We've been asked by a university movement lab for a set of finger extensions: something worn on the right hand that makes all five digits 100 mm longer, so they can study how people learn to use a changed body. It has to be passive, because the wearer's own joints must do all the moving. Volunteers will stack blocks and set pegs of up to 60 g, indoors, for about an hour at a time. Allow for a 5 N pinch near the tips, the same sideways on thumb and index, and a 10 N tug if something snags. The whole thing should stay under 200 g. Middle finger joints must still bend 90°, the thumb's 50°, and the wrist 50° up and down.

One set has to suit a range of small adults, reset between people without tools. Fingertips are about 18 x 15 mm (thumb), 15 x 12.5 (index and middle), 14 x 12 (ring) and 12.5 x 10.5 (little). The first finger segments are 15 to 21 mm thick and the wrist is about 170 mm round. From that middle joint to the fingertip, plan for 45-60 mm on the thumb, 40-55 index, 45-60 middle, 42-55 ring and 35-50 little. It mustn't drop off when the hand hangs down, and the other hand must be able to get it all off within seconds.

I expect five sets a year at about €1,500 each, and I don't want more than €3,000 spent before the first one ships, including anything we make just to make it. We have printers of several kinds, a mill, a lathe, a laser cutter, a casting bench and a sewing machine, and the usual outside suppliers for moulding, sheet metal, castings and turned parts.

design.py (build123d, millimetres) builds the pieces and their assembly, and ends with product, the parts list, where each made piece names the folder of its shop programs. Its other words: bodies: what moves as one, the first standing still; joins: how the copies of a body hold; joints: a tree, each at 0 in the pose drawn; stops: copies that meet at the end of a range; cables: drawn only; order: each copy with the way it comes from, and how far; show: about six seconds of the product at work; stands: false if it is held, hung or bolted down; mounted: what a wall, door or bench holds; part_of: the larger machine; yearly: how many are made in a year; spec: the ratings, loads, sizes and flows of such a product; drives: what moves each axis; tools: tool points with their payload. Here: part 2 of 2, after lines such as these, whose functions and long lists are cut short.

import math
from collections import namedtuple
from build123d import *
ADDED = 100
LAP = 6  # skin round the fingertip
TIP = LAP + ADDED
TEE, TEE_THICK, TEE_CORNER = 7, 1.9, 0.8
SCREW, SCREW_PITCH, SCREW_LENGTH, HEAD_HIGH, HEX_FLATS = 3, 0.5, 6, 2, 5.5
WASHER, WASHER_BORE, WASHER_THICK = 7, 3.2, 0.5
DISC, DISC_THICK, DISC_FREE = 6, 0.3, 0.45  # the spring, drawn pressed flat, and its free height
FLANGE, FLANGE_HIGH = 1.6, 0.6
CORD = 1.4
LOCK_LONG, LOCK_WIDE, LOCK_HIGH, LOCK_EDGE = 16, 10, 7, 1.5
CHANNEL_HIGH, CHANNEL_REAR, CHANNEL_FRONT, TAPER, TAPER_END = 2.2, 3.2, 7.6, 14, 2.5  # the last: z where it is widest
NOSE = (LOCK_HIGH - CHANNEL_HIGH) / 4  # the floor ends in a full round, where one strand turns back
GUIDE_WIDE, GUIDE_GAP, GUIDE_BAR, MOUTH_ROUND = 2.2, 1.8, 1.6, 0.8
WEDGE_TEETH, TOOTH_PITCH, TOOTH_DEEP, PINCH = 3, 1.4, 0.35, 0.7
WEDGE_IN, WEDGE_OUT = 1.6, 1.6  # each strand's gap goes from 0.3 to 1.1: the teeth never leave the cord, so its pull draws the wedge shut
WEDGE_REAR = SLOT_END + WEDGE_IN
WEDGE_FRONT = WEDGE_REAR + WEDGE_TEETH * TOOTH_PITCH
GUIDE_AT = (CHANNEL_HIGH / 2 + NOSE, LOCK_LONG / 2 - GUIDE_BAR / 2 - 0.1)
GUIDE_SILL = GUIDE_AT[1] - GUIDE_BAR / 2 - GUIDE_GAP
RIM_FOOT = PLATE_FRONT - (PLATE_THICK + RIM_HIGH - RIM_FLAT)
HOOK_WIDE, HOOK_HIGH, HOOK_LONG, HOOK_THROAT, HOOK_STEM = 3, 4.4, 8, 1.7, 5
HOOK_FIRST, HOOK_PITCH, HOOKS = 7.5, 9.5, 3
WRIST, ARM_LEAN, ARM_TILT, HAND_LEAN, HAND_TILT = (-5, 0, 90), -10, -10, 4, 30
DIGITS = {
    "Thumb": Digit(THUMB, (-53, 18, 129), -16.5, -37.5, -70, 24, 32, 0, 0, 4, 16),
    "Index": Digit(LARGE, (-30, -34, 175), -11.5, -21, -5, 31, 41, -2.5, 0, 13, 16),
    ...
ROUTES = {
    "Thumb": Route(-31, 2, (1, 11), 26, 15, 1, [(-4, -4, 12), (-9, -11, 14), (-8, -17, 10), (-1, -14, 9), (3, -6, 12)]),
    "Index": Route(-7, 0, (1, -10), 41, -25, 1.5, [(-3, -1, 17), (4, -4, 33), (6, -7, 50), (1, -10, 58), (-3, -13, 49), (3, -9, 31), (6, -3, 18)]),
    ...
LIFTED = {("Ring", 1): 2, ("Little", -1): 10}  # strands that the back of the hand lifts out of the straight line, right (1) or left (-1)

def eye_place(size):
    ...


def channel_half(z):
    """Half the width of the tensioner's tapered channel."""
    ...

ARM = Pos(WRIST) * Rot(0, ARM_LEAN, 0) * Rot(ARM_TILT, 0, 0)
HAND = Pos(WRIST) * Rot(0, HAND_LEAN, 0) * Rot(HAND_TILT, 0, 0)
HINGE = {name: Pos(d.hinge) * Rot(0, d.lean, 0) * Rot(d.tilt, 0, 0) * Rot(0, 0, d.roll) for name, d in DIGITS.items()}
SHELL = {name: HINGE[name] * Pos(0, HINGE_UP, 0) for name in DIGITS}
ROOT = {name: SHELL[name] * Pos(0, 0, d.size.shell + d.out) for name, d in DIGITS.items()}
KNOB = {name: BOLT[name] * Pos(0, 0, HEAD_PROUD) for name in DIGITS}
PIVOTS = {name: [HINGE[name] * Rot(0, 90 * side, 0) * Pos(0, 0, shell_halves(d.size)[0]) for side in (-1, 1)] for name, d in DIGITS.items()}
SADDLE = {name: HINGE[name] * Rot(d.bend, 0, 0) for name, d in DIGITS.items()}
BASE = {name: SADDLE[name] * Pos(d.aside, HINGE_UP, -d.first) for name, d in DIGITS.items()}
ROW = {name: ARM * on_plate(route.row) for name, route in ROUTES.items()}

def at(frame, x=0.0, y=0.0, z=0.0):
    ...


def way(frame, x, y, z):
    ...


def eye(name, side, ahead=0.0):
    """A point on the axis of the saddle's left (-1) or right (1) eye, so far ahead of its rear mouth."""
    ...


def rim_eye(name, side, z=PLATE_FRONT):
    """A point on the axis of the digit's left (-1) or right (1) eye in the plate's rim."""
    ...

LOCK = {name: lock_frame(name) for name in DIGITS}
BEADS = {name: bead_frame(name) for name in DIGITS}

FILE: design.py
# ---------------------------------------------------------------- the product
def copies_of(kind):
    """Each digit's copy of a piece that comes in sizes; index and middle share the large one."""
    return dict(zip(DIGITS, [f"Thumb {kind}-1", f"Large {kind}-1", f"Large {kind}-2", f"Ring {kind}-1", f"Little {kind}-1"]))


SKINS, PULPS, PADS, COVERS, SHELLS, SADDLES = map(copies_of, ("skin", "pulp", "pad", "edge cover", "shell", "saddle"))
SECONDS, TIPS = ({name: "Wearer " + copy.lower() for name, copy in copies_of(kind).items()} for kind in ("second", "tip"))
BASES = {name: f"Wearer {name.lower()} base-1" for name in DIGITS}
FIRSTS = {name: f"Wearer {name.lower()} first-1" for name in DIGITS}
WEARER = ["Wearer forearm-1", "Wearer wrist-1", "Wearer palm-1", *[copies[name] for copies in (BASES, FIRSTS, SECONDS, TIPS) for name in DIGITS]]
KNOB_COLOURS = dict(zip(DIGITS, ["#ece8e2", "#93c4b2", "#0b7c86", "#0d3f86", "#12265e"]))


def piece_of(copy):
    return copy.rpartition("-")[0]


def made(copies, material, finish, **more):
    return {piece_of(c): {"folder": piece_of(c).lower().replace(" ", "_"), "material": material, "finish": finish, **more} for c in copies}


pieces = {
    **made([f"{name} core-1" for name in DIGITS], "PETG", "#c4a79f plastic"),
    **made(SKINS.values(), "silicone", "#d6cfbc plastic"),  # addition-cure, thinned with oil to about 15 Shore A
    **made([*PULPS.values(), *PADS.values()], "foam", "#e6dcae plastic"),  # paint-roller foam
    **made(SHELLS.values(), "PETG", "#cdbfb8 plastic"),
    **made(SADDLES.values(), "PETG", "black plastic"),  # PETG for the PET of these and of their pins
    **made(["Hinge pin-1"], "PETG", "black plastic", set=True),
    **{f"{name} knob": {"folder": "knob", "material": "PETG", "finish": f"{colour} plastic"} for name, colour in KNOB_COLOURS.items()},
    **made(["Tensioner-1", "Tensioner wedge-1"], "PETG", "#e8dfc6 plastic"),
    **made(["Knot bead-1"], "PETG", "#2a9db0 plastic"),
    **made(["Wrist plate-1"], "PETG", "#aaaca9 plastic"),
    **made(["Cuff-1", "Hook tab-1"], "fabric", "black fabric"),
    **{piece_of(c): {"bought": "reusable mounting putty", "material": "rubber", "finish": "white plastic", "grams": 0.1} for c in COVERS.values()},
    "Knob screw": {"bought": "ISO4017 M3x6", "material": "stainless steel 304"},
    "T-nut": {"folder": "t_nut", "material": "stainless steel 304", "finish": "stainless steel",
              "threads": [{"male": False, "d": SCREW, "pitch": SCREW_PITCH, "from": [0, 0, 0], "to": [0, 0, TEE_THICK]}]},
    "Washer": {"bought": "ISO7089 M3", "material": "stainless steel 304"},
    "Disc spring": {"bought": f"disc spring {DISC} x {WASHER_BORE} x {DISC_THICK}, {DISC_FREE} free, 150 N flat", "material": "stainless spring steel 301", "grams": 0.05},
    "Stop pin": {"bought": "grooved pin DIN 1473 2x4", "material": "stainless steel 304", "grams": 0.1},
    **{piece_of(c): {"bought": "wearer's right hand", "prop": True, "material": "silicone", "finish": "#c98a72 plastic"} for c in WEARER},
}


def cord(name):
    """One elastic loop, from the bead round to the bead."""
    route, lock, rider = ROUTES[name], LOCK[name], f"{name} tensioner"
    saddle_body, end, throat = f"{name} saddle", LOCK_LONG / 2, -HOOK_FIRST - route.hook * HOOK_PITCH - HOOK_STEM - CORD / 2
    rear, front, under = (CHANNEL_REAR - CORD) / 2, (CHANNEL_FRONT - CORD) / 2, (LOCK_HIGH + CORD) / 2
    x, y = eye_place(DIGITS[name].size)
    across = FLANGE + CORD / 2 + 0.1 - DIGITS[name].size.saddle

    def through_eye(side, coming_from):
        behind = eye(name, side, -1)
        points = [(saddle_body, p) for p in (behind, eye(name, side, FLANGE), at(SADDLE[name], side * (x - 1.5), y - 0.2, across), at(SADDLE[name], side * x / 3, y - 0.2, across))]
        share = (at(BASE[name]) - coming_from).dot(behind - coming_from) / (behind - coming_from).length ** 2
        over_knuckle = [("hand", coming_from + (behind - coming_from) * share - PALMWARD * LIFTED.get((name, side), 0))] if 0.15 < share < 0.85 and name != "Thumb" else []
        return over_knuckle + points

    def along_plate(side):
        points = [("forearm", at(ROW[name], side * (HOOK_WIDE + CORD) / 2, -HOOK_THROAT / 2 - 0.2, throat + 1)),
                  ("forearm", rim_eye(name, side, RIM_FOOT + 1)), ("forearm", rim_eye(name, side))]
        if side == route.bead[0]:
            points.insert(1 if route.bead[1] < 0 else 3, (BEAD_ON[name], at(BEADS[name])))
        return points

    def past_wedge(side):
        return [(side * (channel_half(z) - PINCH / 2), 0, z) for z in (WEDGE_REAR, WEDGE_FRONT)] + [(side * front, 0, end)]

    # The finger's strand turns round the nose, runs along the floor, and dives in behind the guide's bar
    round_nose = [(rear, CHANNEL_HIGH / 2 - CORD / 2, NOSE - end), (rear, LOCK_HIGH / 2 - NOSE, -end - CORD / 2), (rear / 2, under, NOSE - end)]
    through_guide = [(0, under, GUIDE_SILL - NOSE), (0, GUIDE_AT[0], GUIDE_SILL + GUIDE_GAP / 2), (0, GUIDE_AT[0] - (GUIDE_BAR + CORD) / 2, GUIDE_AT[1])]
    leaves = at(lock, 0, CORD / 2, end + 2)
    loop = [("forearm", at(ROW[name], 0, -HOOK_THROAT / 2, throat)), *along_plate(1), (RIDES_ON[name], at(lock, -rear, 0, -end - 1)),
            *[(rider, at(lock, *p)) for p in [(-rear, 0, 1 - end), *past_wedge(-1), *route.bight, *past_wedge(1)[::-1], *round_nose, *through_guide]], (RIDES_ON[name], leaves),
            *through_eye(1, leaves), *through_eye(-1, rim_eye(name, -1))[::-1], *along_plate(-1)[::-1]]
    knot = min(range(len(loop)), key=lambda k: (loop[k][1] - at(BEADS[name])).length)
    ways = [(loop[(k + 1) % len(loop)][1] - loop[k - 1][1]).normalized() for k in range(len(loop))]
    points = [[body, point, heading] for (body, point), heading in zip(loop, ways)]
    return {"d": CORD, "finish": "#f1ebe0 plastic", "through": points[knot:] + points[:knot + 1]}


def hinge(name, on, moves, frame, axis, span, **more):
    """A hinge that the wearer's hand moves and holds."""
    return {"name": name, "type": "hinge", "on": on, "moves": moves, "at": at(frame), "axis": axis, "range": span, "holds_by": "hand", **more}


def each(joint, **values):
    return {f"{name} {joint}": value for name, value in values.items()}


RIDES_ON = {name: f"{name} saddle" if name in ("Thumb", "Little") else "hand" for name in DIGITS}
BEAD_ON = {name: "forearm" if route.bead[1] < 0 else RIDES_ON[name] for name, route in ROUTES.items()}
PALMWARD, WRIST_BACK, WRIST_ASIDE = way(HAND, 0, 1, 0), HAND_TILT - ARM_TILT, HAND_LEAN - ARM_LEAN
PINCH_FORCE, CORD_PULL = 5, 10
# The saddles stand side by side, nearly touching, so the fingers stay a little fanned and swing sideways together:
# each finger's spread, and how far its neighbours give way for it
SPREADS = {"Index": ([-23, 20], {"Middle": 18, "Ring": 18, "Little": 20}), "Middle": ([-20, 20], {"Index": -23, "Ring": 20, "Little": 20}),
           "Ring": ([-16, 24], {"Index": -23, "Middle": -20, "Little": 20}), "Little": ([-20, 20], {})}

bodies = {"forearm": ["Wearer forearm-1", "Cuff-1", "Hook tab-1", "Wrist plate-1"], "wrist": ["Wearer wrist-1"], "hand": ["Wearer palm-1"]}
joints = [hinge("wrist bend", "forearm", "wrist", ARM, way(ARM, -1, 0, 0), [WRIST_BACK - 60, WRIST_BACK + 60], hosted=True),
          hinge("wrist sideways", "wrist", "hand", HAND, PALMWARD, [-20 - WRIST_ASIDE, 30 - WRIST_ASIDE], hosted=True)]
joins = [["Hook tab-1", "Cuff-1", "sew"], ["Wrist plate-1", "Cuff-1", "sew"], ["Cuff-1", "Wearer forearm-1", "clamp"]]
stops, building, donning = [], [], []
for k, (name, digit) in enumerate(DIGITS.items(), 1):
    own_core, own_knob, own_screw, own_nut = f"{name} core-1", f"{name} knob-1", f"Knob screw-{k}", f"T-nut-{k}"
    own_washer, own_disc = f"Washer-{k}", f"Disc spring-{k}"
    own_lock, own_wedge, own_pin, own_bead = f"Tensioner-{k}", f"Tensioner wedge-{k}", f"Stop pin-{k}", f"Knot bead-{k}"
    own_pivots = [f"Hinge pin-{2 * k - 1}", f"Hinge pin-{2 * k}"]
    ahead, back = way(SHELL[name], 0, 0, 1), way(SHELL[name], 0, -1, 0)
    # The tongue holds the digit's last joint straight. The slide suits the module to the wearer's finger, so the fingertip goes with its pad
    bodies |= {f"{name} knuckle": [BASES[name]], f"{name} saddle": [FIRSTS[name], SADDLES[name], *own_pivots], f"{name} shell": [SECONDS[name], SHELLS[name], own_nut, own_washer, own_disc],
               f"{name} extension": [own_core, SKINS[name], PULPS[name], PADS[name], COVERS[name], TIPS[name]], f"{name} knob": [own_knob, own_screw], f"{name} wedge": [own_wedge]}
    bodies[f"{name} tensioner"] = [own_lock, own_pin]
    bodies[BEAD_ON[name]].append(own_bead)
    if name == "Thumb":  # spread and knuckle are the two axes of its base; the saddle's hinge lies on the joint after them
        joints += [hinge("Thumb spread", "hand", "Thumb knuckle", BASE[name], way(BASE[name], 0, 1, 0), [-30, 20], hosted=True),
                   hinge("Thumb knuckle", "Thumb knuckle", "Thumb saddle", BASE[name], way(BASE[name], -1, 0, 0), [-15, 35], hosted=True)]
    else:  # a finger bends about an axis across the palm, and keeps its spread as it does
        along, across = way(BASE[name], 0, 0, 1), way(HAND, -1, 0, 0)
        bent = round(math.degrees(math.atan2(along.dot(PALMWARD), along.dot(way(HAND, 0, 0, 1)))))
        span, neighbours = SPREADS[name]
        joints += [hinge(f"{name} knuckle", "hand", f"{name} knuckle", BASE[name], across, [-bent, 90 - bent], hosted=True),
                   hinge(f"{name} spread", f"{name} knuckle", f"{name} saddle", BASE[name], across.cross(along).normalized(), span, hosted=True, after=each("spread", **neighbours))]
    shortest, longest = digit.shortest - digit.out, digit.longest - digit.out
    joints += [
        hinge(f"{name} hinge", f"{name} saddle", f"{name} shell", HINGE[name], way(HINGE[name], -1, 0, 0), [-digit.bend, (55 if name == "Thumb" else 100) - digit.bend]),
        {"name": f"{name} knob", "type": "screw", "on": f"{name} shell", "moves": f"{name} knob", "at": at(KNOB[name]), "axis": back, "pitch": SCREW_PITCH, "range": [0, 12 * 360], "comes_out": True},
        {"name": f"{name} length", "type": "slide", "on": f"{name} shell", "moves": f"{name} extension", "at": at(ROOT[name]), "axis": ahead, "range": [shortest, longest],
         "after": {f"{name} knob": 180}, "holds_by": [own_nut, own_core]},
        {"name": f"{name} tensioner", "type": "hinge", "on": RIDES_ON[name], "moves": f"{name} tensioner", "at": at(LOCK[name]), "axis": way(LOCK[name], 0, 0, 1), "slack": True},
        {"name": f"{name} wedge", "type": "slide", "on": f"{name} tensioner", "moves": f"{name} wedge", "at": at(LOCK[name]), "axis": way(LOCK[name], 0, 0, 1), "range": [-WEDGE_IN, WEDGE_OUT], "holds_by": "load"}]
    stops += [{"joint": f"{name} length", "at": shortest, "between": [own_screw, own_core]}, {"joint": f"{name} length", "at": longest, "between": [own_screw, own_core]},
              {"joint": f"{name} knob", "at": 0, "between": [own_screw, own_disc]},
              {"joint": f"{name} wedge", "at": -WEDGE_IN, "between": [own_wedge, own_lock]}, {"joint": f"{name} wedge", "at": WEDGE_OUT, "between": [own_wedge, own_pin]}]
    joins += [[SKINS[name], own_core, "overmould"], [PULPS[name], own_core, "glue"], [PADS[name], own_core, "glue"], [COVERS[name], own_core, "glue"],
              [own_screw, own_knob, "press"], [own_pin, own_lock, "press"], *[[pivot, SADDLES[name], "stake"] for pivot in own_pivots]]
    building += [
        {"group": f"{name} extension", "steps": [{"put": [own_core]}, {"put": [PULPS[name]], "from": -back, "travel": 15}, {"put": [SKINS[name]], "from": ahead, "travel": 110},
                                                 {"put": [PADS[name]], "from": -ahead, "travel": 60}, {"put": [COVERS[name]], "from": -ahead, "travel": 40},
                                                 {"put": [own_nut], "from": -ahead, "travel": 40}]},
        {"group": f"{name} knob", "steps": [{"put": [own_knob]}, {"put": [own_screw], "from": -back, "travel": 10}]},
        {"group": f"{name} module", "steps": [{"put": [SHELLS[name]]}, {"put": [SADDLES[name]], "from": way(SADDLE[name], 0, 0, -1), "travel": 20},
                                              *[{"put": [pivot], "path": [way(place, 0, 0, -1) * 6, -back * 15]} for pivot, place in zip(own_pivots, PIVOTS[name])],
                                              {"put": [f"@{name} extension"], "from": ahead, "travel": 45}, *[{"put": [copy], "from": back, "travel": 12} for copy in (own_washer, own_disc, f"@{name} knob")]]},
        {"group": f"{name} tensioner", "steps": [{"put": [own_lock]}, {"put": [own_wedge], "from": way(LOCK[name], 0, 0, 1), "travel": 18}, {"put": [own_pin], "from": way(LOCK[name], 0, 1, 0), "travel": 8}]}]
    donning += [{"put": [f"@{name} module"], "from": ahead, "travel": 90}, {"put": [f"@{name} tensioner"], "from": way(LOCK[name], 0, -1, 0), "travel": 30}, {"put": [own_bead], "from": way(ROW[name], 0, -1, 0), "travel": 20}]


show = [
    {"move": {"wrist bend": 30, **each("hinge", Thumb=-15, Index=-26, Middle=-24, Ring=-30, Little=-28), **each("spread", Thumb=-15, Index=-8, Little=8)}, "seconds": 0.9},
    {"move": {"wrist bend": 40, **each("hinge", Thumb=3, Index=-11, Middle=5, Ring=-5, Little=-15), **each("knuckle", Thumb=-5, Index=68, Middle=35, Ring=20, Little=5),
              **each("spread", Thumb=-29, Index=-2, Middle=1, Ring=4, Little=10)}, "seconds": 1.2},
    {"move": {"wrist bend": 0, "wrist sideways": -24}, "seconds": 0.8},
    {"move": {"wrist bend": 65, "wrist sideways": 6}, "seconds": 0.8},
    {"move": {**each("knuckle", Thumb=-14, Index=45), **each("hinge", Thumb=-22, Index=-11)}, "seconds": 0.3},
    {"move": {**each("knuckle", Index=60, Middle=78, Ring=70, Little=56), **each("hinge", Index=-6, Middle=15, Ring=15, Little=20), **each("spread", Index=0, Middle=0, Ring=0, Little=2)}, "seconds": 0.8},
    {"move": {joint["name"]: 0 for joint in joints if joint.get("holds_by") == "hand"}, "seconds": 0.9},
    {"move": {"Middle knob": 360, "Middle wedge": WEDGE_OUT}, "seconds": 0.25},
    {"move": {"Middle length": -15}, "seconds": 0.3},
    {"move": {"Middle length": 0}, "seconds": 0.3},
    {"move": {"Middle knob": 0, "Middle wedge": 0}, "seconds": 0.25}]

product = {
    "name": "Passive finger-extension hand exoskeleton",
    "yearly": 5,
    "part_of": "wearer's right hand", "stands": False, "mounted": ["Wearer forearm-1"],  # it is worn; the hosted joints are the wearer's own
    "pieces": pieces, "bodies": bodies, "joins": joins, "joints": joints, "stops": stops,
    "drives": [],  # the wearer's muscles move every axis
    "tools": [{"on": SKINS[name], "at": at(ROOT[name], 0, 0, TIP), "payload_kg": 0.06} for name in ("Thumb", "Index")],
    "cables": [cord(name) for name in DIGITS],
    "order": [*building,
              {"group": "wrist unit", "steps": [{"put": ["Cuff-1"]}, {"put": ["Hook tab-1"], "from": way(ARM, 0, 0, 1), "travel": 40}, {"put": ["Wrist plate-1"], "from": way(ARM, 0, -1, 0), "travel": 30}]},
              {"put": WEARER}, {"put": ["@wrist unit"], "from": way(ARM, 0, -1, 0), "travel": 70}, *donning],
    "show": show,
    "spec": {"use": "held, worn indoors", "grams": 175,
             # A pinch on each tip's foam side, the same on the flanks with which thumb and index hold a block, and a loop that is snagged or tugged
             "loads": [*[{"on": SKINS[name], "newtons": PINCH_FORCE, "way": way(ROOT[name], 0, -1, 0), "at": at(ROOT[name], 0, d.size.deep / 2, ADDED - LAP)} for name, d in DIGITS.items()],
                       *[{"on": SKINS[name], "newtons": PINCH_FORCE, "way": way(ROOT[name], -side, 0, 0), "at": at(ROOT[name], side * DIGITS[name].size.wide / 2, 0, ADDED - LAP)} for name, side in (("Thumb", 1), ("Index", -1))],
                       *[{"on": SADDLES[name], "newtons": CORD_PULL, "way": way(SADDLE[name], 0, 0, -1), "at": (eye(name, -1) + eye(name, 1)) / 2} for name in DIGITS]]},
}
